I'd like us to do a metal storage cabinet for people who want books and household stuff behind doors in a flat or home office. Two doors, shelves inside, standing on legs. Plan on 20,000 a year in several colours, mid-priced, so cost counts but it mustn't feel tinny. It ships flat and the buyer builds it at home with one small key. To go by ordinary parcel, every piece has to lie in a carton 950 x 430 mm, and the whole thing should weigh under 25 kg.

Built up, keep it within 900 mm wide, 1,150 high and 420 deep, handles included. Books and boxes 270 mm deep must fit, and the shelf heights need to be adjustable. Allow 30 kg on each of three levels with less than 4 mm of sag. People will drag it about fully loaded. Leave 130 mm clear underneath for a robot vacuum, and let it stand steady on a floor that's 10 mm out. It must fix to the wall over a 30 mm skirting board and then hold a 200 N pull at the top. The doors should open at least 100 degrees, stay shut by themselves and open with less than 15 N. Someone will lean on an open one, so a 40 N push at the handle past its stop mustn't bend anything. No hinges or screws on show at the front. Air has to get in with the doors shut, but dust shouldn't drop in.

We're a sheet-metal shop. Our brake tooling gives one inside radius, 0.8 mm, and we've nobody to weld and grind panel corners.

# The design

**What the carton decides**

The carton sets the size more than the room does. At the full 1,150 mm height, with 150 mm legs and a 20 mm top, a side panel would be 980 mm long and miss the 950 mm carton. At the full 900 mm width, half of the back would be 430.5 mm wide and miss it the other way. I settle on 800 wide and 1,015 high. The side is then 845 mm long, and the widest piece, half of the back, is 380.5 mm. The carcass is 350 deep, which leaves a 298 mm shelf for 270 mm books.

The same limit splits the back into two trays. One sheet 763 mm wide would not fit, and it would drum. Bolted together, the two 23 mm flanges make a rib down the middle, so 0.5 mm sheet with pressed beads will do.

**Legs that can be dragged**

The full cabinet weighs about 113 kg, or 277 N a foot. With friction of 0.4, dragging puts 111 N sideways on each foot.

Full-height corner tubes are the obvious frame, but a 950 mm tube caps the cabinet at 980 mm, and the side sheets need folded edges anyway. Short legs screwed under the floor lose too. With the foot run out, 111 N x 164 mm is 18 Nm, and a 40 mm fixing plate would put 455 N on thin floor sheet.

So I fold each side's edges into 17.5 mm box posts and slide them over leg stubs. The legs are 15 x 15 x 1 mm S235 tube, welded in pairs to a 15 x 20 x 1 mm rail to make two H frames. Each stub runs 160 mm up its post above the rail, so the dragging moment becomes a couple of about 130 N. Bending in the leg is about 88 MPa (111 N x 184 mm). One screw per leg draws the stub against the post's inner lip. The posts sit on the rails, so the screws don't carry the shelves.

The floor is a 0.6 mm tray whose flanges lie on both rails. It is screwed to both sides and the rear rail, which squares the base.

**Shelves**

Each shelf is a 0.6 mm DC01 tray, 20 mm deep, with a hat-section stiffener spot welded beneath. Its second moment is about 10,000 mm⁴, so 300 N over 780 mm gives 5FL³/384EI = 0.9 mm. The sheet between hat and edge adds roughly 1 mm. Under the floor, a rail with its 150 N share sags 1.2 mm.

Each shelf rests on four clips hooked into slots at 25 mm pitch. A clip carries 75 N, which on the slot's edge is 75/(1.5 x 0.8) = 62.5 MPa. The shelf is longer than the 763 mm between the posts, so it goes in tilted.

**Doors that hide their hinges**

The doors are inset, with 3 mm gaps. A butt hinge would show its knuckle in that gap. Concealed cup hinges would hide, but the buyer would have to screw on and adjust four of them. I use plain 5 mm pins above and below, 10 mm in from the door's edge and 7.5 mm behind its face. There the rounded front corner swings past the stile with about 1.1 mm to spare before coating.

The lower pin stands in the front rail on a collar, with a nylon ring under the door. The upper pin is sprung. A finger draws it down 10 mm, the tip comes level with the door's top, and the door tips forward and lifts off. At rest it stands 7 mm up into the top. The spring gives about 4 N at rest and 10 N drawn down (0.61 N/mm over 6 and 16 mm).

There is no stay. The door stops at 119 degrees, when its face meets the stile 13.7 mm from the axis. The handle is 330 mm out, a lever of 24 to 1, so 40 N there puts about 460 N on each pin. Thin sheet alone is poor support for that, so a 1 mm plate backs each door corner that has a pin, and a 1.5 mm plate backs the top. The upper pin also levers against its guide, 20 mm lower, which raises the push on the door's top edge to about 580 N; bearing there is 580/(5 x 1.8) = 64 MPa. The upper pin bends at 460 x 4.95/12.27 = 186 MPa, against 235 for S235. The corner plates in the top also take a tab from each side's ledge, so the sideways load reaches the post without relying on a screw in a clearance hole.

A 10 mm magnet in the top's front lip holds each door by its steel rim, behind a 0.7 mm plastic skin that softens the pull. A soft bumper lands on the floor's front edge. Four louvres per door are slit along their lower edges, so air passes and dust falls past. The upright bow handles are screwed on from inside.

**Making it**

Sides are one section, notched at the posts' feet, so they are pierced and roll formed from coil; the ledges are welded in afterwards. Doors, top, floor, shelves and backs are punched and folded, all at the 0.8 mm radius. The top's long rims wrap 18 mm round its corners and meet the end rims in a 0.4 mm seam, so no corner needs welding or grinding. The H frames' joints do need MIG welding and dressing flush: have you people for that, or must the frames be bought in? Ledges, clips, guides, pivot plates and wall angles run to 40,000 a year or more and earn progressive dies. Handles are die cast in aluminium. Holders and bumpers are moulded in TPU.

Painted steel is powder coated after welding, so another colour takes only a change of powder. Nuts, springs and plastics go in afterwards, and the fits allow for 70 microns of coat.

I buy the M8 levelling feet and their tube inserts, magnets, nylon rings, washers, cross pins, screws and nuts. Sheet and tube walls are too thin to hold an M4 thread, so they get 26 rivet nuts. All 33 screws are M4 button heads for one 2.5 mm key.

**Putting it together**

The sides slide down over the H frames and take four screws. The floor tilts in and is screwed from below, then clips and shelves follow. Lower pins and rings drop into the rail and the top goes on. The two backs are bolted together and screwed on all round, with a wall angle under each outer top screw. Then the cabinet is levelled with its angles against the wall and anchored, and the doors are hung last, with their upper pins drawn down. The model's build order still puts them in before the top, and has to be changed.

**Against the brief**

- Carton: met; longest piece 845 mm, widest 380.5 mm.
- Mass: met for the cabinet itself; 22.3 kg bare, with under 1 kg of coat, which leaves about 1.7 kg for the packing. That is still to be designed and weighed.
- Envelope: met; 800 wide, 372 deep over the handles, 1,029 high with the feet run out. With the wall angles it is 407 deep and 1,058 high.
- Book depth: met, 298 mm. Shelves adjust in 25 mm steps.
- 30 kg a level, under 4 mm: met by calculation for an evenly spread load, about 2 mm.
- Dragging: about 88 MPa in the leg, or 176 if the cabinet tilts onto two feet, against 235 for S235; the joint is to be tested.
- Clearance beneath: met, 150 mm.
- Uneven floor: met; 14 mm of travel leaves 16 mm of thread engaged.
- Wall fixing: missed for a pull at one corner, met by calculation for a pull at the middle; to be tested. Two angles hold the cabinet 35 mm off the wall, clear of the 30 mm skirting. Empty and with its doors shut, the cabinet tips at about 31 N (219 N x 145/1,015, as the doors bring its weight about 20 mm forward), so anchoring is essential. Flat 0.8 mm straps, bent by the buyer, would let the top come forward an estimated 20 to 30 mm under 200 N while the bends straighten, which isn't holding it. So the angles come ready bent, 2 mm thick and 60 mm wide. Each takes 100 N, 38 mm below its wall screw: 3,800 Nmm on 36.3 mm³ is 105 MPa, against about 140 for DC01, and the angle gives 0.3 mm. The top's 0.6 mm rear return, 22 mm deep, carries that 100 N about 30 mm along to the corner plate at 62 MPa. Each wall screw is levered to about 390 N (100 N x 51/13), which its plug must hold. A pull at one corner can put nearly 200 N on one angle and leave it slightly bent, at about 210 MPa. So the angles must become 3 mm thick (200 N x 38.5/81.8 = 94 MPa), with plugs that hold about 790 N. The thin sheet round the screw also flexes as the angle tilts, so the test must cover both.
- Door opening: met, 119 degrees.
- Catch under 15 N: estimated at 8 N at the magnet, about 9 N at the handle; to be tested.
- 40 N on an open door: the pins calculate safe; the whole corner is to be tested. A forced door will mark its paint on the stile, for want of a stay. That remains open: the door needs one, or the stile a soft buffer.
- Clean front: no screw or hinge knuckle shows on the cabinet itself, but the pins can be glimpsed in the 3 mm gaps above and below the doors, and the wall angles and their screws show above the top. Can you accept both?
- Air and dust: louvres provided; airflow to be tested.
- Tinny feel: beads in the backs and stiffeners in the doors and trays work against drumming; to be tested.
- One key: missed in part. It fits every screw in the pack, and we press the leg inserts in before packing, as the buyer would have to knock them in. But the wall fixings need a drill and a screwdriver; can your customers be asked to find the tools for the wall? The three nuts at the back seam must be held by hand until their teeth bite, which needs trying.
- Cost: not costed; parts, dies, coating and packing must be priced at 20,000 a year before release.

design.py (build123d, millimetres) builds the pieces and their assembly, and ends with product, the parts list, where each made piece names the folder of its shop programs. Its other words: bodies: what moves as one, the first standing still; joins: how the copies of a body hold; joints: a tree, each at 0 in the pose drawn; holds_by: the pair that keeps a setting, or hand, or load; flexible: thin and springy; stops: copies that meet at the end of a range; springs: their two ends; order: each copy with the way it comes from, and how far; show: about six seconds of the product at work; comes_out: pulls right out; carries: the load of its use; yearly: how many are made in a year; spec: the ratings, loads, sizes and flows of such a product.

FILE: design.py
"""Flat-pack steel cabinet with two louvred doors, on legs."""
from itertools import pairwise
from math import acos, atan2, degrees, hypot

from build123d import *


WIDTH, DEPTH, HEIGHT, LEG_H = 800, 350, 1015, 150
THIN, THICK, STRIP = 0.6, 0.8, 1.5  # sheet of top and shelves; of sides and doors; of most stampings
R = 0.8  # inside radius of every fold
GAP = 3  # round the doors
M4, M4_CLEAR, CLEAR = 4, 4.5, 5.5  # screw holes
SCREW_L, HANDLE_SCREW_L = 14, 6  # all have a socket for the 2.5 mm ball-ended L-key in the pack, which turns close to a panel
NUT_HOLE, NUT_HEAD, NUT_SINK = 6.2, 1, 7  # for M4 rivet nuts; the coat closes the hole to their 6

# Top
RIM, PROUD = 20, 1
SOFFIT = HEIGHT - RIM
NUT_SEAT = SOFFIT - NUT_HEAD
WRAP, SEAM = 18, 0.4  # the long rims wrap round the corners, and meet the end rims in a seam
TOP_RETURN, NOTCH_L, NOTCH_W = 22, 790, 44
TOP_SCREW_X, TOP_SCREW_Y = WIDTH / 2 - 11.5, 90  # their rivet nuts stand 1.5 d or more from every edge
EAR_L, RELIEF = 210, 1  # the end returns stop at reliefs, short of the corners, to clear the brake's punch
LIP_L, LIP_H, LIP_RETURN = 700, 23, 10  # door stop; its return turns the cut edge away from the hand
TIE_W, TIE_L, TIE_END, TIE_EYE, TIE_HOLE, TIE_SLOT = 38, 93, 10, 8, 7, 4.5  # corner plates

# Sides
SIDE_X, SIDE_Y, SIDE_H = WIDTH / 2 - PROUD, DEPTH / 2 - PROUD, SOFFIT - LEG_H
POST = 17.5  # square; its front is the stile
POST_X, POST_Y, OPEN_X, LIP_Y = SIDE_X - POST / 2, SIDE_Y - POST / 2, SIDE_X - POST, SIDE_Y - POST
POST_LIP, SLOT_W, SLOT_H, SLOT_Z, SLOT_PITCH, SLOTS = 15, 2, 12, 365, 25, 20  # for the shelf clips
SLOT_ZS = [SLOT_Z + n * SLOT_PITCH for n in range(SLOTS)]
LEDGE_W, LEDGE_H, TAB_W, TAB_H, TAB_LEAD, TAB_PLAY = 16.5, 19, 9, 8, 2, 0.6
LEDGE_HOLE = LEDGE_W + THICK - (SIDE_X - TOP_SCREW_X)

# Leg frames and feet
LEG, RAIL_H, TUBE_R = 15, 20, 1.5
TUBE_WALL, LEG_TOP, LEG_SCREW_Z = 1, 330, 310
FRAME_Y = LIP_Y + THICK + LEG / 2  # its screw draws the leg against the post's lip
RAIL_L, SILL = 2 * POST_X - LEG, LEG_H + RAIL_H
FOOT_D, FOOT_H, INSERT_H = 20, 7, 3
STUD_D, STUD_PITCH, STUD_L, STUD_IN, INSERT_L = 8, 1.25, 30, 4, 16  # M8; 14 of levelling leave 2 d in the insert
LEG_END = FOOT_H + INSERT_H

# Shelves and clips
SHELF_L, SHELF_D, SHELF_H, SHELF_RETURN, SHELF_PLAY = 792, 298, 20, 12, 0.5
SHELF_ZS = [SLOT_ZS[3], SLOT_ZS[13]]
HAT_L, HAT_W, HAT_H, HAT_FLANGE = 788, 18, 16, 11  # stiffener
CLIP_REACH, CLIP_SEAT, CLIP_HEEL, CLIP_ARM, CLIP_RELIEF, CLIP_HOLE = 19, 7.5, 32, 8, 2, 3
HOOK_NECK, HOOK_NOSE, HOOK_DROP, HOOK_THROAT, LUG_H = 6, 5, 5, 1.5, 5
CLIP_STEP, LUG_Y = LIP_Y - SHELF_D / 2 - SHELF_PLAY, HOOK_NECK - SLOT_PITCH

# Floor: its flanges lie on both rails, and it is screwed to both sides and to the rear rail, which squares the carcass
FLOOR_L, FLOOR_RETURN, FLOOR_FRONT, FLOOR_REAR = 794, 18, 165, 172
FLOOR_PIN_X, FLOOR_PIN_Y = 362, 159  # notches for the lower pins

# Backs: two trays, screwed on all round and bolted flange to flange, so that the seam is a rib
BACK_T, BACK_FLANGE, BACK_GAP, BACK_INSET, BACK_ROWS = 0.5, 23, 1.5, 40, (-240, 0, 240)
BEAD_L, BEAD_W, BEAD_H, BEAD_PITCH, BEADS = 340, 20, 2, 60, 13  # against dents and drumming
BEAD_YS = [(n - (BEADS - 1) / 2) * BEAD_PITCH for n in range(BEADS)]
BACK_W, BACK_Y, BACK_FOOT = OPEN_X - NUT_HEAD, SHELF_D / 2 + BACK_GAP, SILL + THIN
BACK_H, BACK_Z = NUT_SEAT - BACK_FOOT, (NUT_SEAT + BACK_FOOT) / 2
BACK_XS = [-BACK_W + BACK_INSET, -BACK_INSET, BACK_INSET, BACK_W - BACK_INSET]  # screws into top and rail

# Angles against tipping, drawn as they stand at the wall, clear of a skirting of 30. The buyer screws each on just above the top,
# with a 5 mm screw and a plug that suit the wall
WALL_GAP, ANGLE_W, ANGLE_T, ANGLE_H, ANGLE_HEEL, ANGLE_R, ANGLE_SLOT, ANGLE_SLOT_Z = 35, 60, 2, 50, 8, 6, 10, 37
ANGLE_OUT = DEPTH / 2 + WALL_GAP - FRAME_Y  # from its screw to the wall

# Doors
DOOR_W, DOOR_H = OPEN_X - 1.5 * GAP, SOFFIT - SILL - 2 * GAP
DOOR_X, DOOR_Y, DOOR_Z = (DOOR_W + GAP) / 2, FRAME_Y + LEG / 2, (SILL + SOFFIT) / 2
DOOR_T, DOOR_RETURN, DOOR_WINDOW = 18, 12, 100
HAT_X = 70  # a stiffener beside each handle keeps the door from twisting
LOUVRE_L, LOUVRE_W, LOUVRE_H, LOUVRE_PITCH, LOUVRE_DROP, LOUVRES = 145, 16, 5, 30, 66, 4
LOUVRE_YS = [DOOR_H / 2 - LOUVRE_DROP - n * LOUVRE_PITCH for n in range(LOUVRES)]
HANDLE_L, HANDLE_W, HANDLE_H, HANDLE_T, HANDLE_IN = 140, 12, 25, 5, 36.5
HANDLE_GRIP, HANDLE_ROOM, HANDLE_FOOT, HANDLE_HEEL, HANDLE_KNEE, HANDLE_EDGE, DRAFT = 100, 94, 10, 5, 20, 2, 1
HANDLE_CENTRES = 128  # standard hole spacing of furniture handles
TAP_DRILL, TAP_DEPTH, DRILL_DEPTH = 3.3, 6.3, 7.4
HANDLE_X = GAP / 2 + HANDLE_IN

# Door stops: a magnet in the top's lip, which pulls about 8 N through its skin, and a bumper that meets the floor
MAGNET_D, MAGNET_T, MAGNET_SKIN, MAGNET_GRIP, MAGNET_X, MAGNET_DROP = 10, 3, 0.7, 0.3, 8.5, 12
HOLDER_D, HOLDER_H, HOLDER_HOLE, STEM_L, BARB = 16, 1.3, 13, 5, 0.4
BUMPER_D, BUMPER_HOLE, BUMPER_BORE, BUMPER_IN, BUMPER_UP = 9, 5, 2, 7, 9
DOOR_REAR = DOOR_T - DOOR_Y
STOP_Y, BUMPER_H = DOOR_REAR + HOLDER_H, -SHELF_D / 2 - DOOR_REAR

# Pivots: a door comes off, or goes back, with its sprung upper pin drawn down
PIN_D, PIN_HOLE, PIN_IN = 5, 5.5, 10  # sheet and plate are welded on a jig pin, so both bear; the coat leaves 0.35 of play
PIVOT_X, PIVOT_DEPTH = OPEN_X - GAP - PIN_IN, DOOR_Y - FRAME_Y
RING_D, RING_BORE, RING_T, PIN_COLLAR_D, PIN_EDGE = 10, 5.3, 1, 9, 0.5
PIN_UP, PIN_OUT, PIN_SHANK, PIN_BEND, PIN_TAIL, STROKE = 9, 10, 74, 7.5, 20, 10
GUIDE_H, GUIDE_T, GUIDE_EYE, GUIDE_DROP, GUIDE_HOLE = 40, 1, 8, 40, 5.8
PLATE_T, PLATE_L, PLATE_H, PLATE_EYE = 1, 60, 16, 8  # pivot plates
CROSS_D, CROSS_L, CROSS_SLOT = 2, 16, 3  # the cross pin's free end springs open to 2.4
SPRING_D, SPRING_WIRE, SPRING_COILS, SPRING_FREE = 7, 0.6, 8, 28  # 4 N fitted, 10 N drawn down
GUIDE_Z, GUIDE_OFF, GUIDE_HEEL = SOFFIT - GAP - GUIDE_DROP, PIVOT_DEPTH - THICK, -GUIDE_EYE - R - GUIDE_T
CROSS_Z, SPRING_Z = GUIDE_Z + STROKE / 2, GUIDE_Z - GUIDE_H / 2 + GUIDE_T
PLATE_HEEL, PLATE_HOLE = THICK - PIVOT_DEPTH, PLATE_L / 2 + THICK - PIN_IN
WASHER_Z, PIN_TIP = CROSS_Z - CROSS_D / 2 - RING_T, SOFFIT - GAP + PIN_OUT - CROSS_Z
# A door has no stay: it opens until its face meets the round corner of the stile
CORNER = (GAP + PIN_IN + R + THICK, SIDE_Y - R - THICK - FRAME_Y)
SWING = degrees(atan2(*CORNER) + acos((PIVOT_DEPTH + R + THICK) / hypot(*CORNER)))

UP = (Align.CENTER, Align.CENTER, Align.MIN)
DOWN = (Align.CENTER, Align.CENTER, Align.MAX)


def pair(size):
    return -size, size


def grid(xs, ys):
    return [(x, y) for x in xs for y in ys]


def both_ways(*half):
    """A whole profile from its right half."""
    return [(-u, v) for u, v in reversed(half)] + list(half)


# Profiles of the folded pieces. The sheet lies to the left of each, with its main face on z = 0.
SIDE_PROFILE = both_ways((SIDE_Y, 0), (SIDE_Y, POST), (LIP_Y, POST), (LIP_Y, POST - POST_LIP))
LEDGE_PROFILE = [(0, 0), (LEDGE_W, 0), (LEDGE_W, LEDGE_H)]
LEDGE_NECK = [(TAB_W + STRIP, 0), *LEDGE_PROFILE[1:]]  # the angle runs on past the tabs to the posts
LEDGE_ENDS = both_ways((SHELF_D / 2 + SHELF_PLAY, 0), (SHELF_D / 2 + SHELF_PLAY, -TAB_H))
LEDGE_WINGS = [(LEDGE_W - POST_LIP, -LIP_Y), (LEDGE_W, -LIP_Y), (LEDGE_W, LIP_Y), (LEDGE_W - POST_LIP, LIP_Y)]
TOP_PROFILE = [(STOP_Y + LIP_RETURN, RIM + LIP_H), (STOP_Y, RIM + LIP_H), (STOP_Y, RIM),
               *both_ways((DEPTH / 2, 0), (DEPTH / 2, RIM)), (DEPTH / 2 - TOP_RETURN, RIM)]
TOP_ENDS = both_ways((WIDTH / 2, 0), (WIDTH / 2, RIM), (WIDTH / 2 - TOP_RETURN, RIM))
TOP_WRAP = both_ways((WIDTH / 2, 0), (WIDTH / 2, WRAP))
SHELF_PROFILE = both_ways((SHELF_D / 2, 0), (SHELF_D / 2, SHELF_H), (SHELF_D / 2 - SHELF_RETURN, SHELF_H))
SHELF_ENDS = both_ways((SHELF_L / 2, 0), (SHELF_L / 2, SHELF_H))
FLOOR_PROFILE = [(-FLOOR_FRONT, SHELF_H - THIN), *both_ways((SHELF_D / 2, 0), (SHELF_D / 2, SHELF_H - THIN)), (FLOOR_REAR, SHELF_H - THIN)]
FLOOR_ENDS = both_ways((FLOOR_L / 2, 0), (FLOOR_L / 2, SHELF_H), (FLOOR_L / 2 - FLOOR_RETURN, SHELF_H))
HAT_PROFILE = both_ways((HAT_W / 2, 0), (HAT_W / 2, HAT_H), (HAT_W / 2 + HAT_FLANGE, HAT_H))
BACK_PROFILE = both_ways((BACK_W / 2, 0), (BACK_W / 2, BACK_FLANGE))
BACK_ENDS = both_ways((BACK_H / 2, 0), (BACK_H / 2, BACK_FLANGE))
ANGLE_PROFILE = [(ANGLE_OUT - ANGLE_T, ANGLE_H), (ANGLE_OUT - ANGLE_T, 0), (-ANGLE_HEEL, 0)]
DOOR_PROFILE = both_ways((DOOR_W / 2, 0), (DOOR_W / 2, DOOR_T), (DOOR_W / 2 - DOOR_RETURN, DOOR_T))
DOOR_ENDS = both_ways((DOOR_H / 2, 0), (DOOR_H / 2, DOOR_T))
GUIDE_PROFILE = [(GUIDE_HEEL, GUIDE_OFF + GUIDE_EYE), (GUIDE_HEEL, 0), (GUIDE_EYE, 0)]
GUIDE_ENDS = both_ways((GUIDE_H / 2, 0), (GUIDE_H / 2, GUIDE_OFF + GUIDE_EYE))
PLATE_PROFILE = [(PLATE_HEEL, PLATE_H), (PLATE_HEEL, 0), (PLATE_EYE, 0)]
PLATE_ENDS = both_ways((PLATE_L / 2, 0), (PLATE_L / 2, PLATE_H))
CLIP_PROFILE = [(-CLIP_ARM, 0), (0, 0), (0, CLIP_SEAT)]
CLIP_OUTLINE = [  # from the root of the seat: relief, step, hook, lug and heel
    (CLIP_STEP + CLIP_RELIEF, -2 * CLIP_RELIEF), (CLIP_STEP, -2 * CLIP_RELIEF), (CLIP_STEP, HOOK_NECK),
    (-HOOK_NOSE, HOOK_NECK), (-HOOK_NOSE, -HOOK_DROP), (-HOOK_THROAT, -HOOK_DROP), (-HOOK_THROAT, 0), (0, 0),
    (0, LUG_Y), (-HOOK_NOSE, LUG_Y), (-HOOK_NOSE, LUG_Y - LUG_H), (0, LUG_Y - LUG_H),
    (0, -CLIP_HEEL), (CLIP_STEP, -CLIP_HEEL), (CLIP_REACH, -CLIP_ARM)]
HANDLE_ARCH = both_ways((HANDLE_ROOM / 2, HANDLE_H - HANDLE_T), (HANDLE_L / 2 - HANDLE_FOOT, 0))
LEDGE_SCREWS, BACK_SCREWS = grid(pair(TOP_SCREW_X), pair(TOP_SCREW_Y)), grid(BACK_XS, [FRAME_Y])
TIE_PIN = (PIVOT_X - TOP_SCREW_X, FRAME_Y - TOP_SCREW_Y)  # from a corner plate's rivet nut
TIE_TAB = (TAB_W / 2 - LEDGE_HOLE, SHELF_D / 2 + SHELF_PLAY + STRIP / 2 - TOP_SCREW_Y)
TIE_CORNER = (TIE_PIN[0] - TIE_EYE, -TIE_END)


def folded(plane, profile, t, start, end=None):
    """A profile folded from sheet t, from start to end along the plane's normal, or as far as start both ways."""
    start, end = (-start, start) if end is None else (start, end)
    left = [(Vector(b) - Vector(a)).normalized().rotate(Axis.Z, 90) * t / 2 for a, b in pairwise(profile)]
    middle = [Vector(p) + a + b for p, a, b in zip(profile, [Vector()] + left, left + [Vector()])]
    with BuildPart() as sheet:
        with BuildSketch(plane.offset(start)):
            with BuildLine():
                FilletPolyline(middle, radius=R + t / 2)
            trace(line_width=t)
        extrude(amount=end - start, dir=plane.z_dir)
    return sheet.part


def turned(*profile):
    """A profile of (r, z) turned about z."""
    with BuildPart() as body:
        with BuildSketch(Plane.XZ):
            with BuildLine():
                Polyline(profile, close=True)
            make_face()
        revolve(axis=Axis.Z)
    return body.part


def make_leg():
    with BuildPart() as leg:
        with BuildSketch():
            RectangleRounded(LEG, LEG, TUBE_R)
            offset(amount=-TUBE_WALL, mode=Mode.SUBTRACT)
        extrude(amount=LEG_TOP - LEG_END)
        with Locations(Plane.XZ.offset(LEG / 2)), Locations((0, LEG_SCREW_Z - LEG_END)):
            CounterSinkHole(NUT_HOLE / 2, NUT_SINK / 2, LEG / 2, 90)  # the rivet nut lies flush, so that the post slides over it
    return leg.part


def rail_tube():
    with BuildPart() as tube:
        with BuildSketch(Plane.YZ):
            RectangleRounded(LEG, RAIL_H, TUBE_R)
            offset(amount=-TUBE_WALL, mode=Mode.SUBTRACT)
        extrude(amount=RAIL_L / 2, both=True)
    return tube.part


def make_rail():
    with BuildPart() as rail:
        add(rail_tube())
        with Locations(*grid(pair(PIVOT_X), [0])):
            Hole(PIN_HOLE / 2)  # for the lower pins; they also vent the tube
    return rail.part


def make_rear_rail():
    with BuildPart() as rail:
        add(rail_tube())
        with Locations([(x, 0, RAIL_H / 2) for x in BACK_XS]):
            CounterSinkHole(NUT_HOLE / 2, NUT_SINK / 2, RAIL_H / 2, 90)  # the rivet nuts lie flush, under the floor's flange
    return rail.part


def make_side():
    """x runs up from the lower edge, z into the cabinet."""
    with BuildPart() as side:
        add(folded(Plane.YZ, SIDE_PROFILE, THICK, 0, SIDE_H))
        with Locations((0, 0, POST - R - THICK)):  # the posts sit on the rails
            Box(2 * RAIL_H, DEPTH, POST, align=UP, mode=Mode.SUBTRACT)
        with BuildSketch(Plane.XZ):
            with Locations([(z - LEG_H + SLOT_H / 2, POST / 2) for z in SLOT_ZS]):
                Rectangle(SLOT_H, SLOT_W)
            with Locations((LEG_SCREW_Z - LEG_H, POST / 2)):
                Circle(CLEAR / 2)
        extrude(amount=POST_Y, both=True, mode=Mode.SUBTRACT)
        with BuildSketch(Plane.XY.offset(POST)), Locations(grid([BACK_Z + z - LEG_H for z in BACK_ROWS], pair(POST_Y))):
            Circle(NUT_HOLE / 2)
        extrude(amount=-THICK, mode=Mode.SUBTRACT)
    return side.part


def make_ledge():
    """Is screwed to the floor or the top; its tabs set the posts to the top's plates. Its wings are welded to the lips."""
    with BuildPart() as ledge:
        add(folded(Plane.XZ, LEDGE_PROFILE, STRIP, SHELF_D / 2 + SHELF_PLAY - R))
        add(folded(Plane.XZ, LEDGE_NECK, STRIP, LIP_Y - R - STRIP))
        add(folded(Plane.YZ, LEDGE_ENDS, STRIP, 0, TAB_W))
        chamfer(ledge.edges().filter_by(Axis.Y).group_by(Axis.Z)[0], TAB_LEAD)
        add(folded(Plane.XY, LEDGE_WINGS, STRIP, 2 * R + STRIP, LEDGE_H))
        with Locations(*grid([LEDGE_HOLE], pair(TOP_SCREW_Y))):
            Hole(CLEAR / 2)
    return ledge.part


def make_top():
    """Upside down: z runs from its face into the cabinet."""
    fold = R + THIN
    with BuildPart() as top:
        add(folded(Plane.YZ, TOP_PROFILE, THIN, WIDTH / 2 - fold))
        with BuildSketch(Plane.XY.offset(RIM - THIN)), Locations(grid(pair(WIDTH / 2), [STOP_Y - R])):
            Rectangle(WIDTH - LIP_L, RIM, align=(Align.CENTER, Align.MIN))  # the lip ends short of the pivots
        extrude(amount=RIM + LIP_H, mode=Mode.SUBTRACT)
        add(folded(Plane.XZ, both_ways((WIDTH / 2, 0), (WIDTH / 2, RIM)), THIN, DEPTH / 2 - fold))
        with Locations((0, 0, RIM - fold - RELIEF / 2)):
            Box(WIDTH, EAR_L + 2 * RELIEF, RIM, align=UP, mode=Mode.SUBTRACT)
        add(folded(Plane.XZ, TOP_ENDS, THIN, EAR_L / 2))
        with Locations([(x, y, fold) for x, y in grid(pair(WIDTH / 2), pair(DEPTH / 2))]):
            Box(2 * fold, 2 * (WRAP + SEAM), RIM, align=UP, mode=Mode.SUBTRACT)
        with PolarLocations(0, 2), Locations((0, -DEPTH / 2)):
            add(folded(Plane.XY, TOP_WRAP, THIN, fold + SEAM, RIM - fold))
        with BuildSketch(Plane.XY.offset(RIM)):
            Rectangle(NOTCH_L, NOTCH_W)  # lets the stiffener in
            with Locations(grid(pair(PIVOT_X), [-FRAME_Y])):
                Circle(PIN_HOLE / 2)
            with Locations(LEDGE_SCREWS + BACK_SCREWS):
                Circle(NUT_HOLE / 2)
        extrude(amount=-THIN, mode=Mode.SUBTRACT)
        with BuildSketch(Plane.XZ.offset(-STOP_Y)), Locations(grid(pair(MAGNET_X), [RIM + MAGNET_DROP])):
            Circle(HOLDER_HOLE / 2)
        extrude(amount=-THIN, mode=Mode.SUBTRACT)
    return top.part


def make_corner_plate():
    """Ties a long return of the top, with its pivot, to the head of the post and to the nearest screw."""
    with BuildPart() as plate:
        with BuildSketch():
            with Locations(TIE_CORNER):
                Rectangle(TIE_W, TIE_L, align=Align.MIN)
            Circle(TIE_HOLE / 2, mode=Mode.SUBTRACT)
            with Locations(TIE_PIN):
                Circle(PIN_HOLE / 2, mode=Mode.SUBTRACT)
            with Locations(TIE_TAB):  # holds the ledge's tab sideways
                Rectangle(TAB_W + TAB_PLAY, TIE_SLOT, mode=Mode.SUBTRACT)
        extrude(amount=STRIP / 2, both=True)
    return plate.part


def make_shelf():
    """Upside down."""
    with BuildPart() as shelf:
        add(folded(Plane.YZ, SHELF_PROFILE, THIN, SHELF_L / 2 - R - THIN))
        add(folded(Plane.XZ, SHELF_ENDS, THIN, SHELF_D / 2 - R - THIN))
    return shelf.part


def make_floor():
    """Upside down. Its front web stops the doors."""
    fold = R + THIN
    with BuildPart() as floor:
        add(folded(Plane.YZ, FLOOR_PROFILE, THIN, FLOOR_L / 2 - fold))
        with BuildSketch(Plane.XY.offset(SHELF_H - fold)):
            Rectangle(FLOOR_L, DEPTH)
            Rectangle(2 * BACK_W, DEPTH, mode=Mode.SUBTRACT)  # the flanges lie between the posts
            with Locations(grid(pair(FLOOR_PIN_X + POST), [-FLOOR_PIN_Y - POST / 2])):
                Rectangle(2 * POST, POST)
        extrude(amount=fold, mode=Mode.SUBTRACT)
        add(folded(Plane.XZ, FLOOR_ENDS, THIN, SHELF_D / 2 - fold))
        with BuildSketch(Plane.XY.offset(SHELF_H)):
            Rectangle(FLOOR_L, NOTCH_W)  # lets the stiffener in
            with Locations(LEDGE_SCREWS):
                Circle(NUT_HOLE / 2)
            with Locations(BACK_SCREWS):
                Circle(CLEAR / 2)
        extrude(amount=-fold, mode=Mode.SUBTRACT)
    return floor.part


def make_stiffener():
    with BuildPart() as hat:
        add(folded(Plane.YZ, HAT_PROFILE, THIN, HAT_L / 2))
    return hat.part

def make_back():
    """z runs to the rear; it fits on either side, either way up."""
    with BuildPart() as back:
        add(folded(Plane.XZ, BACK_PROFILE, BACK_T, BACK_H / 2 - R - BACK_T))
        add(folded(Plane.YZ, BACK_ENDS, BACK_T, BACK_W / 2 - R - BACK_T))
        for z, mode in (BACK_T, Mode.ADD), (0, Mode.SUBTRACT):
            with BuildSketch(Plane.XY.offset(z)), Locations(grid([0], BEAD_YS)):
                SlotOverall(BEAD_L + 2 * BEAD_H, BEAD_W + 2 * BEAD_H)
            extrude(amount=BEAD_H, taper=45, mode=mode)
        with BuildSketch(Plane.YZ), Locations(grid(BACK_ROWS, [POST_Y - BACK_Y])):
            Circle(CLEAR / 2)
        extrude(amount=BACK_W / 2, both=True, mode=Mode.SUBTRACT)
        with BuildSketch(Plane.XZ), Locations(grid(pair(BACK_W / 2 - BACK_INSET), [FRAME_Y - BACK_Y])):
            Circle(CLEAR / 2)
        extrude(amount=BACK_H / 2, both=True, mode=Mode.SUBTRACT)
    return back.part


def make_wall_angle():
    """The origin is the hole for the top's screw; y runs to the wall, z up."""
    with BuildPart() as angle:
        add(folded(Plane.YZ, ANGLE_PROFILE, ANGLE_T, ANGLE_W / 2))
        fillet(angle.edges().filter_by(Axis.Y).group_by(Axis.Z)[-1], ANGLE_R)
        Hole(M4_CLEAR / 2)  # round, so that the pull can't slide the angle along its screw
        with BuildSketch(Plane.XZ.offset(-ANGLE_OUT)), Locations((0, ANGLE_SLOT_Z)):
            SlotOverall(ANGLE_SLOT, CLEAR, rotation=90)  # takes up the drilling of the wall
        extrude(amount=ANGLE_T, mode=Mode.SUBTRACT)
    return angle.part

def make_shelf_clip():
    """x stands out from the post, y is up; the hook's neck and the seat lie on y = 0."""
    with BuildPart() as clip:
        with BuildSketch():
            with BuildLine():
                Polyline(*CLIP_OUTLINE, (CLIP_STEP + CLIP_RELIEF, -CLIP_ARM), close=True)
            make_face()
        extrude(amount=STRIP, dir=(0, 0, 1))
        add(folded(Plane.YZ, CLIP_PROFILE, STRIP, CLIP_STEP + CLIP_RELIEF, CLIP_REACH))
        with Locations((CLIP_STEP, -CLIP_HEEL / 2)):
            Hole(CLIP_HOLE / 2)  # pilots the strip
    return clip.part


def louvre():
    # Slit along its lower edge; the turret's tool leaves the hood and its ends flat instead of domed
    with BuildPart() as hood:
        with BuildSketch(Plane.YZ):
            Polygon((-LOUVRE_W / 2, 0), (-LOUVRE_W / 2, -LOUVRE_H), (LOUVRE_W / 2, 0), align=None)
        extrude(amount=LOUVRE_L / 2, both=True)
        with BuildSketch(Plane.XZ):
            Trapezoid(LOUVRE_L, LOUVRE_H, 45, rotation=180, align=(Align.CENTER, Align.MIN))
        extrude(amount=LOUVRE_W, both=True, mode=Mode.INTERSECT)
    return hood.part


def door(hand):
    """y is up, z runs into the cabinet; the pivots lie toward hand * x."""
    hood = louvre()
    with BuildPart() as leaf:
        add(folded(Plane.XZ, DOOR_PROFILE, THICK, DOOR_H / 2 - R - THICK))
        with Locations((hand * DOOR_W / 2, DOOR_H / 2, DOOR_T - R - THICK)):  # a finger reaches the upper pin here
            Box(3 * DOOR_RETURN, 2 * DOOR_WINDOW, DOOR_T, align=UP, mode=Mode.SUBTRACT)
        add(folded(Plane.YZ, DOOR_ENDS, THICK, DOOR_W / 2 - R - THICK))
        with Locations([(0, y, 0) for y in LOUVRE_YS]):
            add(hood)
        with Locations([(0, y, THICK) for y in LOUVRE_YS]):
            add(hood, mode=Mode.SUBTRACT)
        with BuildSketch(Plane.XZ), Locations((hand * (DOOR_W / 2 - PIN_IN), PIVOT_DEPTH)):
            Circle(PIN_HOLE / 2)
        extrude(amount=DOOR_H / 2, both=True, mode=Mode.SUBTRACT)
        with BuildSketch(Plane.YZ.offset(hand * DOOR_W / 2)), Locations((CROSS_Z - DOOR_Z, PIVOT_DEPTH)):
            Circle(M4_CLEAR / 2)  # a punch presses the cross pin in, or on and out, from the door's edge
        extrude(amount=-hand * THICK, mode=Mode.SUBTRACT)
        with Locations(grid([hand * (HANDLE_IN - DOOR_W / 2)], pair(HANDLE_CENTRES / 2))):
            Hole(M4_CLEAR / 2)
        with BuildSketch(Plane.XY.offset(DOOR_T)), Locations((hand * (BUMPER_IN - DOOR_W / 2), BUMPER_UP - DOOR_H / 2)):
            Circle(BUMPER_HOLE / 2)
        extrude(amount=-THICK, mode=Mode.SUBTRACT)
    return leaf.part


def make_left_door():
    return door(1)


def make_right_door():
    return door(-1)


def make_pivot_plate():
    """Closes a corner of the door round its pivot; it fits all four."""
    with BuildPart() as plate:
        add(folded(Plane.XZ, PLATE_PROFILE, PLATE_T, PLATE_L / 2 - R - PLATE_T))
        add(folded(Plane.YZ, PLATE_ENDS, PLATE_T, PLATE_HEEL + R + PLATE_T, PLATE_EYE))
        with Locations(*grid([0], pair(PLATE_HOLE))):
            Hole(PIN_HOLE / 2)
    return plate.part


def make_pin_guide():
    """y runs along the pin; the foot lies on the door's skin, and both lugs and the slotted web are folded up from it."""
    with BuildPart() as guide:
        add(folded(Plane.XZ, GUIDE_PROFILE, GUIDE_T, GUIDE_H / 2 - R - GUIDE_T))
        add(folded(Plane.YZ, GUIDE_ENDS, GUIDE_T, GUIDE_EYE))
        with BuildSketch(Plane.YZ.offset(GUIDE_HEEL)), Locations((0, GUIDE_OFF)):
            SlotOverall(STROKE + CROSS_D, CROSS_SLOT)  # its ends stop the cross pin
        extrude(amount=GUIDE_T, mode=Mode.SUBTRACT)
        with BuildSketch(Plane.XZ), Locations((0, GUIDE_OFF)):
            Circle(GUIDE_HOLE / 2)
        extrude(amount=GUIDE_H, both=True, mode=Mode.SUBTRACT)
    return guide.part


def make_upper_pin():
    """The origin is the middle of its cross hole."""
    elbow = PIN_TIP - PIN_SHANK - PIN_BEND
    with BuildPart() as pin:
        with BuildLine(Plane.XZ):
            FilletPolyline((0, PIN_TIP), (0, elbow), (PIN_BEND + PIN_TAIL, elbow), radius=PIN_BEND)
        with BuildSketch(Plane.XY.offset(PIN_TIP)):
            Circle(PIN_D / 2)
        sweep()
        chamfer(pin.faces().filter_by(GeomType.PLANE).edges(), PIN_EDGE)
        Cylinder(CROSS_D / 2, 2 * PIN_D, rotation=(0, 90, 0), mode=Mode.SUBTRACT)
    return pin.part


def make_lower_pin():
    """Stands on its collar, through both walls of the rail."""
    with BuildPart() as pin:
        Cylinder(PIN_COLLAR_D / 2, GAP - RING_T, align=UP)
        fillet(pin.edges().filter_by(GeomType.CIRCLE), PIN_EDGE)
        with Locations((0, 0, -RAIL_H)):
            Cylinder(PIN_D / 2, RAIL_H + GAP + PIN_UP, align=UP)
        ends = pin.edges().group_by(Axis.Z)
        chamfer(ends[0] + ends[-1], PIN_EDGE)
    return pin.part


def make_spring():
    with BuildPart() as spring:
        Cylinder(SPRING_D / 2, WASHER_Z - SPRING_Z, align=UP)
        Hole(SPRING_D / 2 - SPRING_WIRE)
    return spring.part


def handle_casting():
    """y runs along it, z out from the door."""
    with BuildPart() as casting:
        with BuildSketch(Plane.YZ) as bow:
            Polygon(both_ways((HANDLE_GRIP / 2, HANDLE_H), (HANDLE_L / 2 - 0.2, HANDLE_HEEL), (HANDLE_L / 2, 0))[::-1], align=None)
            fillet(bow.vertices().group_by(Axis.Y)[2], HANDLE_KNEE)
            fillet(bow.vertices().group_by(Axis.Y)[1], HANDLE_HEEL)
        extrude(amount=HANDLE_W / 2, both=True)
        draft(casting.faces().filter_by(Axis.X), Plane.XY, DRAFT)
        add(handle_arch(HANDLE_W), mode=Mode.SUBTRACT)
        sides = casting.faces().filter_by(lambda face: abs(face.normal_at().X) > 0.9)
        fillet([e for e in sides.edges() if e.center().Z > 0.1], HANDLE_EDGE)
    return casting.part


def handle_arch(reach):
    """The room for the fingers."""
    with BuildPart() as arch:
        with BuildSketch(Plane.YZ) as room:
            Polygon(HANDLE_ARCH[::-1], align=None)
            fillet(room.vertices().group_by(Axis.Y)[-1], HANDLE_KNEE - HANDLE_T)
        extrude(amount=reach, both=True)
    return arch.part


def make_handle():
    with BuildPart() as handle:
        add(handle_casting())
        with Locations(Rot(180, 0, 0)), Locations(grid([0], pair(HANDLE_CENTRES / 2))):
            CounterBoreHole(TAP_DRILL / 2, M4 / 2, TAP_DEPTH, DRILL_DEPTH)
    return handle.part


def barbed(d, t):
    """Outline of a stem that snaps into a hole d in sheet t, with room for its coat."""
    r, t = d / 2, t + 0.15
    return (r - BARB, -STEM_L), (r + BARB, -t - BARB), (r + BARB, -t), (r, -t), (r, 0)


def make_magnet_holder():
    """Pushed into the top's lip; the magnet goes in from behind, past a bead, and locks the barb."""
    pocket, floor = (MAGNET_D - MAGNET_GRIP) / 2, HOLDER_H - MAGNET_SKIN
    return turned((0, floor), (pocket, floor), (pocket, floor - MAGNET_T), (MAGNET_D / 2 - BARB, floor - MAGNET_T - BARB),
                  (MAGNET_D / 2 + 0.1, -STEM_L), *barbed(HOLDER_HOLE, THIN), (HOLDER_D / 2, 0), (HOLDER_D / 2, HOLDER_H), (0, HOLDER_H))


def make_bumper():
    return turned((0, BUMPER_H - 2), (BUMPER_BORE / 2 - 0.1, BUMPER_H - 2), (BUMPER_BORE / 2, -STEM_L), *barbed(BUMPER_HOLE, THICK),
                  (BUMPER_D / 2, 0), (BUMPER_D / 2, 1.5), (BUMPER_D / 2 - 1.5, BUMPER_H), (0, BUMPER_H))


# Bought parts

def make_leg_insert():
    # Its ribs are oversize, and are drawn as the tube has squeezed them
    bore = LEG - 2 * TUBE_WALL
    with BuildPart() as insert:
        with BuildSketch():
            RectangleRounded(LEG, LEG, TUBE_R)
        extrude(amount=-INSERT_H)
        Box(bore - 2, bore - 2, INSERT_L, align=UP)
        with BuildSketch(*[Plane.XY.offset(z) for z in range(2, INSERT_L, 4)]):
            RectangleRounded(bore, bore, TUBE_R - TUBE_WALL)
        extrude(amount=1)
        Hole(STUD_D / 2)
    return insert.part


def make_foot_stud():
    with BuildPart() as stud:
        with Locations((0, 0, -STUD_IN)):
            Cylinder(STUD_D / 2, STUD_L + STUD_IN, align=UP)
        chamfer(stud.edges().sort_by(Axis.Z)[-1], 0.6)
    return stud.part


def make_foot_base():
    with BuildPart() as base:
        Cylinder(FOOT_D / 2, FOOT_H, align=DOWN)
        fillet(base.edges().filter_by(GeomType.CIRCLE), 1.5)
        Hole(STUD_D / 2, STUD_IN)
    return base.part


def make_button_screw(length):
    with BuildPart() as screw:
        with BuildSketch(Plane.XZ):
            with BuildLine():
                Polyline((3.8, 0.33), (3.8, 0), (M4 / 2, 0), (M4 / 2, 0.5 - length), (1.5, -length), (0, -length), (0, 2.2), (1.55, 2.2))
                RadiusArc((1.55, 2.2), (3.8, 0.33), 4.4)
            make_face()
        revolve(axis=Axis.Z)
        with BuildSketch(Plane.XY.offset(2.2)):
            RegularPolygon(1.25, 6, major_radius=False)
        extrude(amount=-1.3, mode=Mode.SUBTRACT)
    return screw.part


def blind_nut(length, *head):
    # The neck is swollen to fill its hole; the collar that it folds behind the sheet is left off
    return turned(*head, (NUT_HOLE / 2, -1.5), (2.95, -2), (2.95, -length), (M4 / 2, -length), (M4 / 2, 4.5 - length), (2.35, 4.5 - length))


def make_rivet_nut():
    return blind_nut(10, (2.35, NUT_HEAD), (4.5, NUT_HEAD), (4.5, 0), (NUT_HOLE / 2, 0))


def make_leg_nut():
    return blind_nut(10.5, (2.35, 0), (NUT_SINK / 2, 0), (NUT_HOLE / 2, (NUT_HOLE - NUT_SINK) / 2))


def make_flange_nut():
    with BuildPart() as nut:
        with BuildSketch():
            RegularPolygon(3.5, 6, major_radius=False)
        extrude(amount=4.6)
        Cylinder(5, 0.8, align=UP)
        Hole(M4 / 2)
    return nut.part


def make_washer():
    """M5, in steel under the cross pin and in nylon under the door."""
    with BuildPart() as washer:
        Cylinder(RING_D / 2, RING_T, align=UP)
        Hole(RING_BORE / 2)
    return washer.part


def make_cross_pin():
    with BuildPart() as pin:
        Cylinder(CROSS_D / 2, CROSS_L, align=DOWN)
        Hole(CROSS_D / 2 - 0.4)
        with Locations((0, -CROSS_D / 2)):
            Box(0.24, CROSS_D, CROSS_L, align=DOWN, mode=Mode.SUBTRACT)
    return pin.part


def make_magnet():
    with BuildPart() as magnet:
        Cylinder(MAGNET_D / 2, MAGNET_T, align=UP)
    return magnet.part


def at(origin, z_dir, x_dir=None):
    return Plane(origin, x_dir=x_dir, z_dir=z_dir).location


X, Y, Z = Vector(1, 0, 0), Vector(0, 1, 0), Vector(0, 0, 1)
HANDS = pair(1)  # left, right
CORNERS = grid(HANDS, pair(1))
HALF_TURNS = Rot(0, 0, 0), Rot(0, 0, 180)
LEGS = grid(pair(POST_X), pair(FRAME_Y))
TRAYS = [at((0, 0, z), -Z, -X) for z in (SILL + SHELF_H, *[z + SHELF_H for z in SHELF_ZS], HEIGHT)]  # floor, shelves, top
DOORS = [at((s * DOOR_X, -DOOR_Y, DOOR_Z), Y, -X) for s in HANDS]

if __name__ == "__main__":
    leg, side, ledge, back = make_leg(), make_side(), make_ledge(), make_back()
    shelf, stiffener, clip, angle = make_shelf(), make_stiffener(), make_shelf_clip(), make_wall_angle()
    handle, holder, bumper, magnet = make_handle(), make_magnet_holder(), make_bumper(), make_magnet()
    guide, upper_pin, lower_pin, spring = make_pin_guide(), make_upper_pin(), make_lower_pin(), make_spring()
    insert, stud, base, washer, cross_pin = make_leg_insert(), make_foot_stud(), make_foot_base(), make_washer(), make_cross_pin()
    corner_plate, pivot_plate = make_corner_plate(), make_pivot_plate()
    screw, short_screw = make_button_screw(SCREW_L), make_button_screw(HANDLE_SCREW_L)
    nut, rivet_nut, leg_nut = make_flange_nut(), make_rivet_nut(), make_leg_nut()
    assembly = Compound(children=[
        Pos(0, -FRAME_Y, LEG_H + RAIL_H / 2) * make_rail(),  # Rail-1
        Pos(0, FRAME_Y, LEG_H + RAIL_H / 2) * make_rear_rail(),  # Rear rail-1
        *[Pos(x, y, SILL) * leg_nut for x, y in BACK_SCREWS],  # Rail nut
        *[at((x, y, LEG_END), Z, y * X) * leg for x, y in LEGS],  # Leg
        *[at((x, s * (FRAME_Y - LEG / 2), LEG_SCREW_Z), -s * Y) * leg_nut for x, s in grid(pair(POST_X), HANDS)],  # Leg nut
        *[Pos(x, y, LEG_END) * insert for x, y in LEGS],  # Leg insert
        *[Pos(x, y, FOOT_H) * stud for x, y in LEGS],  # Foot stud
        *[Pos(x, y, FOOT_H) * base for x, y in LEGS],  # Foot base
        *[turn * at((-SIDE_X, 0, LEG_H), X, Z) * side for turn in HALF_TURNS],  # Side
        *[turn * at((LEDGE_W + THICK - SIDE_X, 0, z), -Z, -X) * ledge for turn, z in grid(HALF_TURNS, (SILL - NUT_HEAD, NUT_SEAT))],  # Ledge
        *[at((s * TOP_SCREW_X, k * TOP_SCREW_Y, SOFFIT + THIN + STRIP / 2), s * k * Z, s * X) * corner_plate for s, k in CORNERS],  # Corner plate
        TRAYS[0] * make_floor(),  # Floor-1
        *[place * shelf for place in TRAYS[1:-1]],  # Shelf
        *[place * at((0, 0, THIN + HAT_H + THIN), -Z, X) * stiffener for place in TRAYS],  # Stiffener
        *[at((x, THICK + THIN + HAT_H - DOOR_Y, DOOR_Z), -Y, Z) * stiffener for x in pair(HAT_X)],  # Stiffener
        *[turn * at((x - STRIP / 2, -LIP_Y, z), X, Y) * clip for z in SHELF_ZS for turn, x in grid(HALF_TURNS, pair(POST_X))],  # Shelf clip
        *[at((x, BACK_Y, BACK_Z), Y, X) * back for x in pair(BACK_W / 2)],  # Back
        *[Pos(s * BACK_XS[-1], FRAME_Y, NUT_SEAT - BACK_T) * angle for s in HANDS],  # Wall angle
        *[at((x, s * LIP_Y, LEG_SCREW_Z), -s * Y) * screw for x, s in grid(pair(POST_X), HANDS)],  # Leg screw
        *[at((x, y, SILL - NUT_HEAD - STRIP), -Z) * screw for x, y in LEDGE_SCREWS],  # Floor screw
        *[at((x, y, NUT_SEAT - STRIP), -Z) * screw for x, y in LEDGE_SCREWS],  # Body screw
        *[at((x, y, NUT_SEAT - BACK_T - t), -Z) * screw for (x, y), t in zip(BACK_SCREWS, (ANGLE_T, 0, 0, ANGLE_T))],  # Body screw
        *[at((s * (BACK_W - BACK_T), POST_Y, BACK_Z + z), -s * X) * screw for s, z in grid(HANDS, BACK_ROWS)],  # Body screw
        *[Pos(x, y, BACK_FOOT + BACK_T) * screw for x, y in BACK_SCREWS],  # Body screw
        *[at((-BACK_T, POST_Y, BACK_Z + z), -X) * screw for z in BACK_ROWS],  # Seam screw
        *[at((BACK_T, POST_Y, BACK_Z + z), X) * nut for z in BACK_ROWS],  # Seam nut
        *[at((s * OPEN_X, POST_Y, BACK_Z + z), -s * X) * rivet_nut for s, z in grid(HANDS, BACK_ROWS)],  # Rivet nut
        *[at((x, y, SOFFIT), -Z) * rivet_nut for x, y in LEDGE_SCREWS + BACK_SCREWS],  # Rivet nut
        *[at((x, y, SILL), -Z) * rivet_nut for x, y in LEDGE_SCREWS],  # Rivet nut
        *[Pos(x, -FRAME_Y, SILL) * lower_pin for x in pair(PIVOT_X)],  # Lower pin
        *[Pos(x, -FRAME_Y, SILL + GAP - RING_T) * washer for x in pair(PIVOT_X)],  # Thrust ring
        DOORS[0] * make_left_door(),  # Left door-1
        DOORS[1] * make_right_door(),  # Right door-1
        *[at((s * (PIVOT_X - PLATE_HOLE), -FRAME_Y, DOOR_Z + k * (DOOR_H / 2 - THICK)), -k * Z, Y) * pivot_plate for s, k in CORNERS],  # Pivot plate
        *[at((s * PIVOT_X, THICK - DOOR_Y, GUIDE_Z), Y, s * X) * guide for s in HANDS],  # Pin guide
        *[at((s * PIVOT_X, -FRAME_Y, CROSS_Z), Z, -s * X) * upper_pin for s in HANDS],  # Upper pin
        *[at((s * (PIVOT_X + RING_D / 2), -FRAME_Y, CROSS_Z), s * X, s * Y) * cross_pin for s in HANDS],  # Cross pin

        *[Pos(x, -FRAME_Y, WASHER_Z) * washer for x in pair(PIVOT_X)],  # Spring washer
        *[Pos(x, -FRAME_Y, SPRING_Z) * spring for x in pair(PIVOT_X)],  # Spring
        *[at((x, -DOOR_Y, DOOR_Z), -Y, X) * handle for x in pair(HANDLE_X)],  # Handle
        *[at((x, THICK - DOOR_Y, DOOR_Z + z), Y) * short_screw for x, z in grid(pair(HANDLE_X), pair(HANDLE_CENTRES / 2))],  # Handle screw
        *[at((x, STOP_Y, SOFFIT - MAGNET_DROP), -Y) * holder for x in pair(MAGNET_X)],  # Magnet holder
        *[at((x, DOOR_REAR + MAGNET_SKIN, SOFFIT - MAGNET_DROP), Y) * magnet for x in pair(MAGNET_X)],  # Magnet
        *[at((x, DOOR_REAR, SILL + GAP + BUMPER_UP), Y) * bumper for x in pair(GAP / 2 + BUMPER_IN)],  # Bumper
        TRAYS[-1] * make_top(),  # Top-1
    ])


def copies(piece, *numbers):
    return [f"{piece}-{n}" for n in numbers]


def put(names, way=None, travel=30, **more):
    return {"put": names, **({"from": way, "travel": travel} if way else {}), **more}


def made(folder, material="steel DC01", finish="#f47a34 paint", **more):
    return {"folder": folder, "material": material, "finish": finish, **more}


def thread(male, d, pitch, start, end, y=0):
    return {"male": male, "d": d, "pitch": pitch, "from": [0, y, start], "to": [0, y, end]}


def group(name, *steps):
    return {"group": name, "steps": steps}


def side_steps(n, s):
    return [group(f"side {n}", put([f"Side-{n}"]), put(copies("Ledge", 2 * n - 1, 2 * n), -s * X),
                  put(copies("Rivet nut", 3 * n - 2, 3 * n - 1, 3 * n), -s * X)),
            put([f"@side {n}"], Z, LEG_TOP - LEG_H)]


def tray_steps(name, length, z, *steps):
    """Floor and shelves are longer than the opening, so they go in tilted."""
    tilt = {"at": [-length / 2, 0, z + SHELF_H], "axis": -Y, "angle": 20}
    return [group(name, put([name]), *steps), put([f"@{name}"], turn=tilt, path=[POST * X, -DEPTH * Y])]

def clip_steps(first):
    return [put(copies("Shelf clip", n, n + 1), path=[(HOOK_DROP + 0.5) * Z, 20 * way]) for n, way in ((first, Y), (first + 2, -Y))]


def door_steps(n, name, s):
    return [group(name, put([f"{name}-1"]), put(copies("Pivot plate", 2 * n - 1, 2 * n), path=[-20 * s * X, 30 * Y]),
                  put([f"Stiffener-{n + 4}"], Y), put([f"Pin guide-{n}"], Y), put([f"Spring-{n}"], Y), put([f"Spring washer-{n}"], Y),
                  put([f"Upper pin-{n}"], path=[-PIN_SHANK * Z, -20 * s * X, 30 * Y]),
                  put([f"Cross pin-{n}"], s * X),
                  put([f"Handle-{n}"], -Y), put(copies("Handle screw", 2 * n - 1, 2 * n), Y), put([f"Bumper-{n}"], Y)),
            put([f"@{name}"], path=[20 * Z, -60 * Y])]


LEAVES = [(1, "Left door", -1), (2, "Right door", 1)]
RAILS = ["Rail-1", "Rear rail-1"]
SCREW = {"bought": f"ISO7380 M4x{SCREW_L}"}
FLUSH_NUT = {"bought": "blind rivet nut M4, small countersunk head, sheet 0.5-3, steel", "material": "zinc steel",
             "finish": "zinc steel", "grams": 1.1, "threads": [thread(False, M4, 0.7, -6, -10.5)]}
FOOT = "levelling foot, fixed base M8 x 30, base 20, 100 kg"

product = {
    "name": "Two-door steel cabinet on legs",
    "yearly": 20000,
    "pieces": {
        "Rail": made("rail", "mild steel S235"),
        "Rear rail": made("rear_rail", "mild steel S235"),
        "Leg": made("leg", "mild steel S235"),
        "Side": made("side"),
        "Ledge": made("ledge"),
        "Top": made("top"),
        "Corner plate": made("corner_plate"),
        "Floor": made("floor"),
        "Shelf": made("shelf"),
        "Stiffener": made("stiffener"),
        "Back": made("back"),
        "Left door": made("left_door"),
        "Right door": made("right_door"),
        "Pivot plate": made("pivot_plate"),
        "Pin guide": made("pin_guide"),
        "Shelf clip": made("shelf_clip", finish="zinc steel"),
        "Wall angle": made("wall_angle"),
        "Handle": made("handle", "aluminium A380", threads=[thread(False, M4, 0.7, 0, TAP_DEPTH, y) for y in pair(HANDLE_CENTRES / 2)]),
        "Lower pin": made("lower_pin", "cold-heading steel C10C", "zinc steel"),
        "Upper pin": made("upper_pin", "mild steel S235", "zinc steel"),
        "Spring": made("spring", "spring steel", "zinc steel"),
        "Magnet holder": made("magnet_holder", "TPU", "white plastic"),
        "Bumper": made("bumper", "TPU", "white plastic"),
        "Leg insert": {"bought": "threaded tube insert M8, ribbed, for tube 15 x 15 x 1", "material": "pa6", "finish": "black plastic",
                       "grams": 2, "threads": [thread(False, STUD_D, STUD_PITCH, -INSERT_H, INSERT_L)]},
        "Foot stud": {"bought": FOOT, "material": "zinc steel", "finish": "zinc steel", "grams": 11.5,
                      "threads": [thread(True, STUD_D, STUD_PITCH, 0, STUD_L)]},
        "Foot base": {"bought": FOOT, "material": "pa6", "finish": "black plastic", "grams": 2.2},
        "Rivet nut": {"bought": "blind rivet nut M4, flat head, sheet 0.5-3, steel", "material": "zinc steel", "finish": "zinc steel",
                      "grams": 1.38, "threads": [thread(False, M4, 0.7, -5.5, -10)]},
        "Leg nut": FLUSH_NUT,
        "Rail nut": FLUSH_NUT,
        "Leg screw": SCREW,
        "Floor screw": SCREW,
        "Body screw": SCREW,
        "Seam screw": SCREW,
        "Handle screw": {"bought": f"ISO7380 M4x{HANDLE_SCREW_L}"},
        "Seam nut": {"bought": "serrated flange nut M4, class 8, zinc plated", "material": "steel, class 8", "finish": "zinc steel",
                     "grams": 1.46, "threads": [thread(False, M4, 0.7, 0, 4.6)]},
        "Thrust ring": {"bought": "NYLON M5"},
        "Spring washer": {"bought": "ISO7089 M5"},
        "Cross pin": {"bought": "slotted spring pin ISO 8752 2 x 16, heavy duty, 2.82 kN", "material": "spring steel",
                      "finish": "oiled spring steel", "grams": 0.24, "flexible": True},
        "Magnet": {"bought": "MAGNET 10x3"},
    },
    "bodies": {
        "carcass": [],
        **{name: [f"{name}-1", f"Stiffener-{n + 4}", *copies("Pivot plate", 2 * n - 1, 2 * n), *copies("Handle screw", 2 * n - 1, 2 * n),
                  *[f"{piece}-{n}" for piece in ("Pin guide", "Spring", "Handle", "Bumper")]]
           for n, name, s in LEAVES},
        **{f"{name} pin": [f"Upper pin-{n}", f"Cross pin-{n}", f"Spring washer-{n}"] for n, name, s in LEAVES},
        **{f"foot {n}": [f"Foot stud-{n}", f"Foot base-{n}"] for n in (1, 2, 3, 4)},
    },
    "joins": [
        *[[f"Leg-{n}", rail, "weld"] for n, rail in enumerate(RAILS * 2, 1)],  # MIG below and on the flanks, dressed flush
        *[[f"Ledge-{n}", f"Side-{(n + 1) // 2}", "weld"] for n in (1, 2, 3, 4)],  # spot welds
        *[[f"Stiffener-{n}", tray, "weld"] for n, tray in enumerate(["Floor-1", "Shelf-1", "Shelf-2", "Top-1"], 1)],  # spot welds
        *[[f"Corner plate-{n}", "Top-1", "weld"] for n in (1, 2, 3, 4)],  # spot welds
        *[[copy, f"{name}-1", "weld"] for n, name, s in LEAVES  # spot welds
          for copy in (f"Stiffener-{n + 4}", f"Pin guide-{n}", *copies("Pivot plate", 2 * n - 1, 2 * n))],
        *[[f"Leg nut-{n}", f"Leg-{n}", "crimp"] for n in (1, 2, 3, 4)],
        *[[f"Rail nut-{n}", "Rear rail-1", "crimp"] for n in (1, 2, 3, 4)],
        *[[f"Leg insert-{n}", f"Leg-{n}", "press"] for n in (1, 2, 3, 4)],
        *[[f"Rivet nut-{n}", panel, "crimp"] for n, panel in enumerate(["Side-1"] * 3 + ["Side-2"] * 3 + ["Top-1"] * 8 + ["Floor-1"] * 4, 1)],
        *[[f"Shelf-{1 + n // 4}", f"Shelf clip-{n + 1}", "rests"] for n in range(8)],
        # A clip is hooked behind the post's lip, and its weight and load keep it there
        *[[f"Shelf clip-{n}", f"Side-{k}", "rests"] for n, k in enumerate([1, 2, 2, 1] * 2, 1)],
        *[[f"Cross pin-{n}", f"Upper pin-{n}", "press"] for n in (1, 2)],
        *[[f"Bumper-{n}", f"{name}-1", "snap"] for n, name, s in LEAVES],
        *[[f"Magnet holder-{n}", "Top-1", "snap"] for n in (1, 2)],
        *[[f"Magnet-{n}", f"Magnet holder-{n}", "press"] for n in (1, 2)],  # also snapped behind a bead
    ],
    "joints": [
        # The magnet only holds a door shut; an open one stands by the friction of its thrust ring
        *[{"name": name, "type": "hinge", "on": "carcass", "moves": name, "at": [s * PIVOT_X, -FRAME_Y, SILL], "axis": s * Z,
           "range": [0, SWING], "holds_by": [f"Magnet-{n}", f"{name}-1"]} for n, name, s in LEAVES],
        *[{"name": f"{name} pin", "type": "slide", "on": name, "moves": f"{name} pin", "at": [s * PIVOT_X, -FRAME_Y, CROSS_Z],
           "axis": -Z, "range": [0, STROKE]} for n, name, s in LEAVES],
        # In use a foot stays on the floor and the cabinet rises; it is screwed right out with the cabinet laid down
        *[{"name": f"foot {n}", "type": "screw", "on": "carcass", "moves": f"foot {n}", "at": [x, y, FOOT_H], "axis": -Z, "pitch": STUD_PITCH,
           "range": [0, 360 * STUD_L / STUD_PITCH], "comes_out": True} for n, (x, y) in enumerate(LEGS, 1)],
    ],
    "stops": [
        *[{"joint": name, "at": 0, "between": [f"{name}-1", f"Magnet holder-{n}"]} for n, name, s in LEAVES],
        *[{"joint": name, "at": SWING, "between": [f"{name}-1", f"Side-{n}"]} for n, name, s in LEAVES],
        *[{"joint": f"{name} pin", "at": end, "between": [f"Cross pin-{n}", f"Pin guide-{n}"]} for n, name, s in LEAVES for end in (0, STROKE)],
    ],
    "springs": [{"copy": f"Spring-{n}", "from": [name, [s * PIVOT_X, -FRAME_Y, SPRING_Z]],
                 "to": [f"{name} pin", [s * PIVOT_X, -FRAME_Y, WASHER_Z]]} for n, name, s in LEAVES],
    "order": [  # each weldment is powder coated before its nuts, springs and plastics go in
        group("frame 1", put(["Rail-1"]), put(["Leg-1"], -X), put(["Leg-3"], X), put(copies("Leg nut", 1, 3), Y),
              put(copies("Leg insert", 1, 3), -Z)),
        group("frame 2", put(["Rear rail-1"]), put(["Leg-2"], -X), put(["Leg-4"], X), put(copies("Leg nut", 2, 4), -Y),
              put(copies("Rail nut", 1, 2, 3, 4), Z), put(copies("Leg insert", 2, 4), -Z)),
        put(["@frame 1"]), put(["@frame 2"], Y),
        *[put([f"Foot stud-{n}", f"Foot base-{n}"], -Z) for n in (1, 2, 3, 4)],
        *side_steps(1, -1), *side_steps(2, 1), put(copies("Leg screw", 1, 3), Y), put(copies("Leg screw", 2, 4), -Y),
        *tray_steps("Floor-1", FLOOR_L, SILL, put(["Stiffener-1"], -Z), put(copies("Rivet nut", 15, 16, 17, 18), -Z)),
        put(copies("Floor screw", 1, 2, 3, 4), -Z),
        *clip_steps(1), *tray_steps("Shelf-1", SHELF_L, SHELF_ZS[0], put(["Stiffener-2"], -Z)),
        *clip_steps(5), *tray_steps("Shelf-2", SHELF_L, SHELF_ZS[1], put(["Stiffener-3"], -Z)),
        put(copies("Lower pin", 1, 2), Z), put(copies("Thrust ring", 1, 2), Z), *door_steps(*LEAVES[0]), *door_steps(*LEAVES[1]),
        group("top", put(["Top-1"]), put(["Stiffener-4"], -Z),
              *[put([f"Corner plate-{n}"], path=[-40 * s * X, -35 * k * Y, -30 * Z]) for n, (s, k) in enumerate(CORNERS, 1)],
              put(copies("Rivet nut", *range(7, 15)), -Z),
              put(copies("Magnet holder", 1, 2), -Y), put(copies("Magnet", 1, 2), path=[20 * Y, -30 * Z])),
        put(["@top"], Z, 40),
        put(copies("Body screw", 1, 2), path=[-30 * Z, 30 * X, DEPTH * Y]),
        put(copies("Body screw", 3, 4), path=[-30 * Z, -30 * X, DEPTH * Y]),
        group("back", put(["Back-1"]), put(["Back-2"], X), put(copies("Seam screw", 1, 2, 3), path=[-20 * X, 30 * Y]),
              put(copies("Seam nut", 1, 2, 3), path=[20 * X, 30 * Y])),
        put(["@back"], Y), put(copies("Wall angle", 1, 2), Y),
        put(copies("Body screw", 5, 6, 7, 8), path=[-40 * Z, 30 * Y]),
        put(copies("Body screw", 9, 10, 11), path=[20 * X, 30 * Y]),
        put(copies("Body screw", 12, 13, 14), path=[-20 * X, 30 * Y]),
        put(copies("Body screw", 15, 16, 17, 18), path=[20 * Z, 30 * Y]),
    ],
    "show": [
        {"move": {"Right door": 110}, "seconds": 1.5},
        {"move": {"Left door": 110}, "seconds": 1.5},
        {"move": {"Left door": 0}, "seconds": 1.5},
        {"move": {"Right door": 0}, "seconds": 1.5},
    ],
    "carries": [{"on": [tray], "newtons": 300} for tray in ("Floor-1", "Shelf-1", "Shelf-2")],
    "spec": {"size": [WIDTH, DEPTH / 2 + WALL_GAP + DOOR_Y + HANDLE_H, NUT_SEAT - BACK_T + ANGLE_H], "grams": 22320},  # with the wall angles, without the coat
}
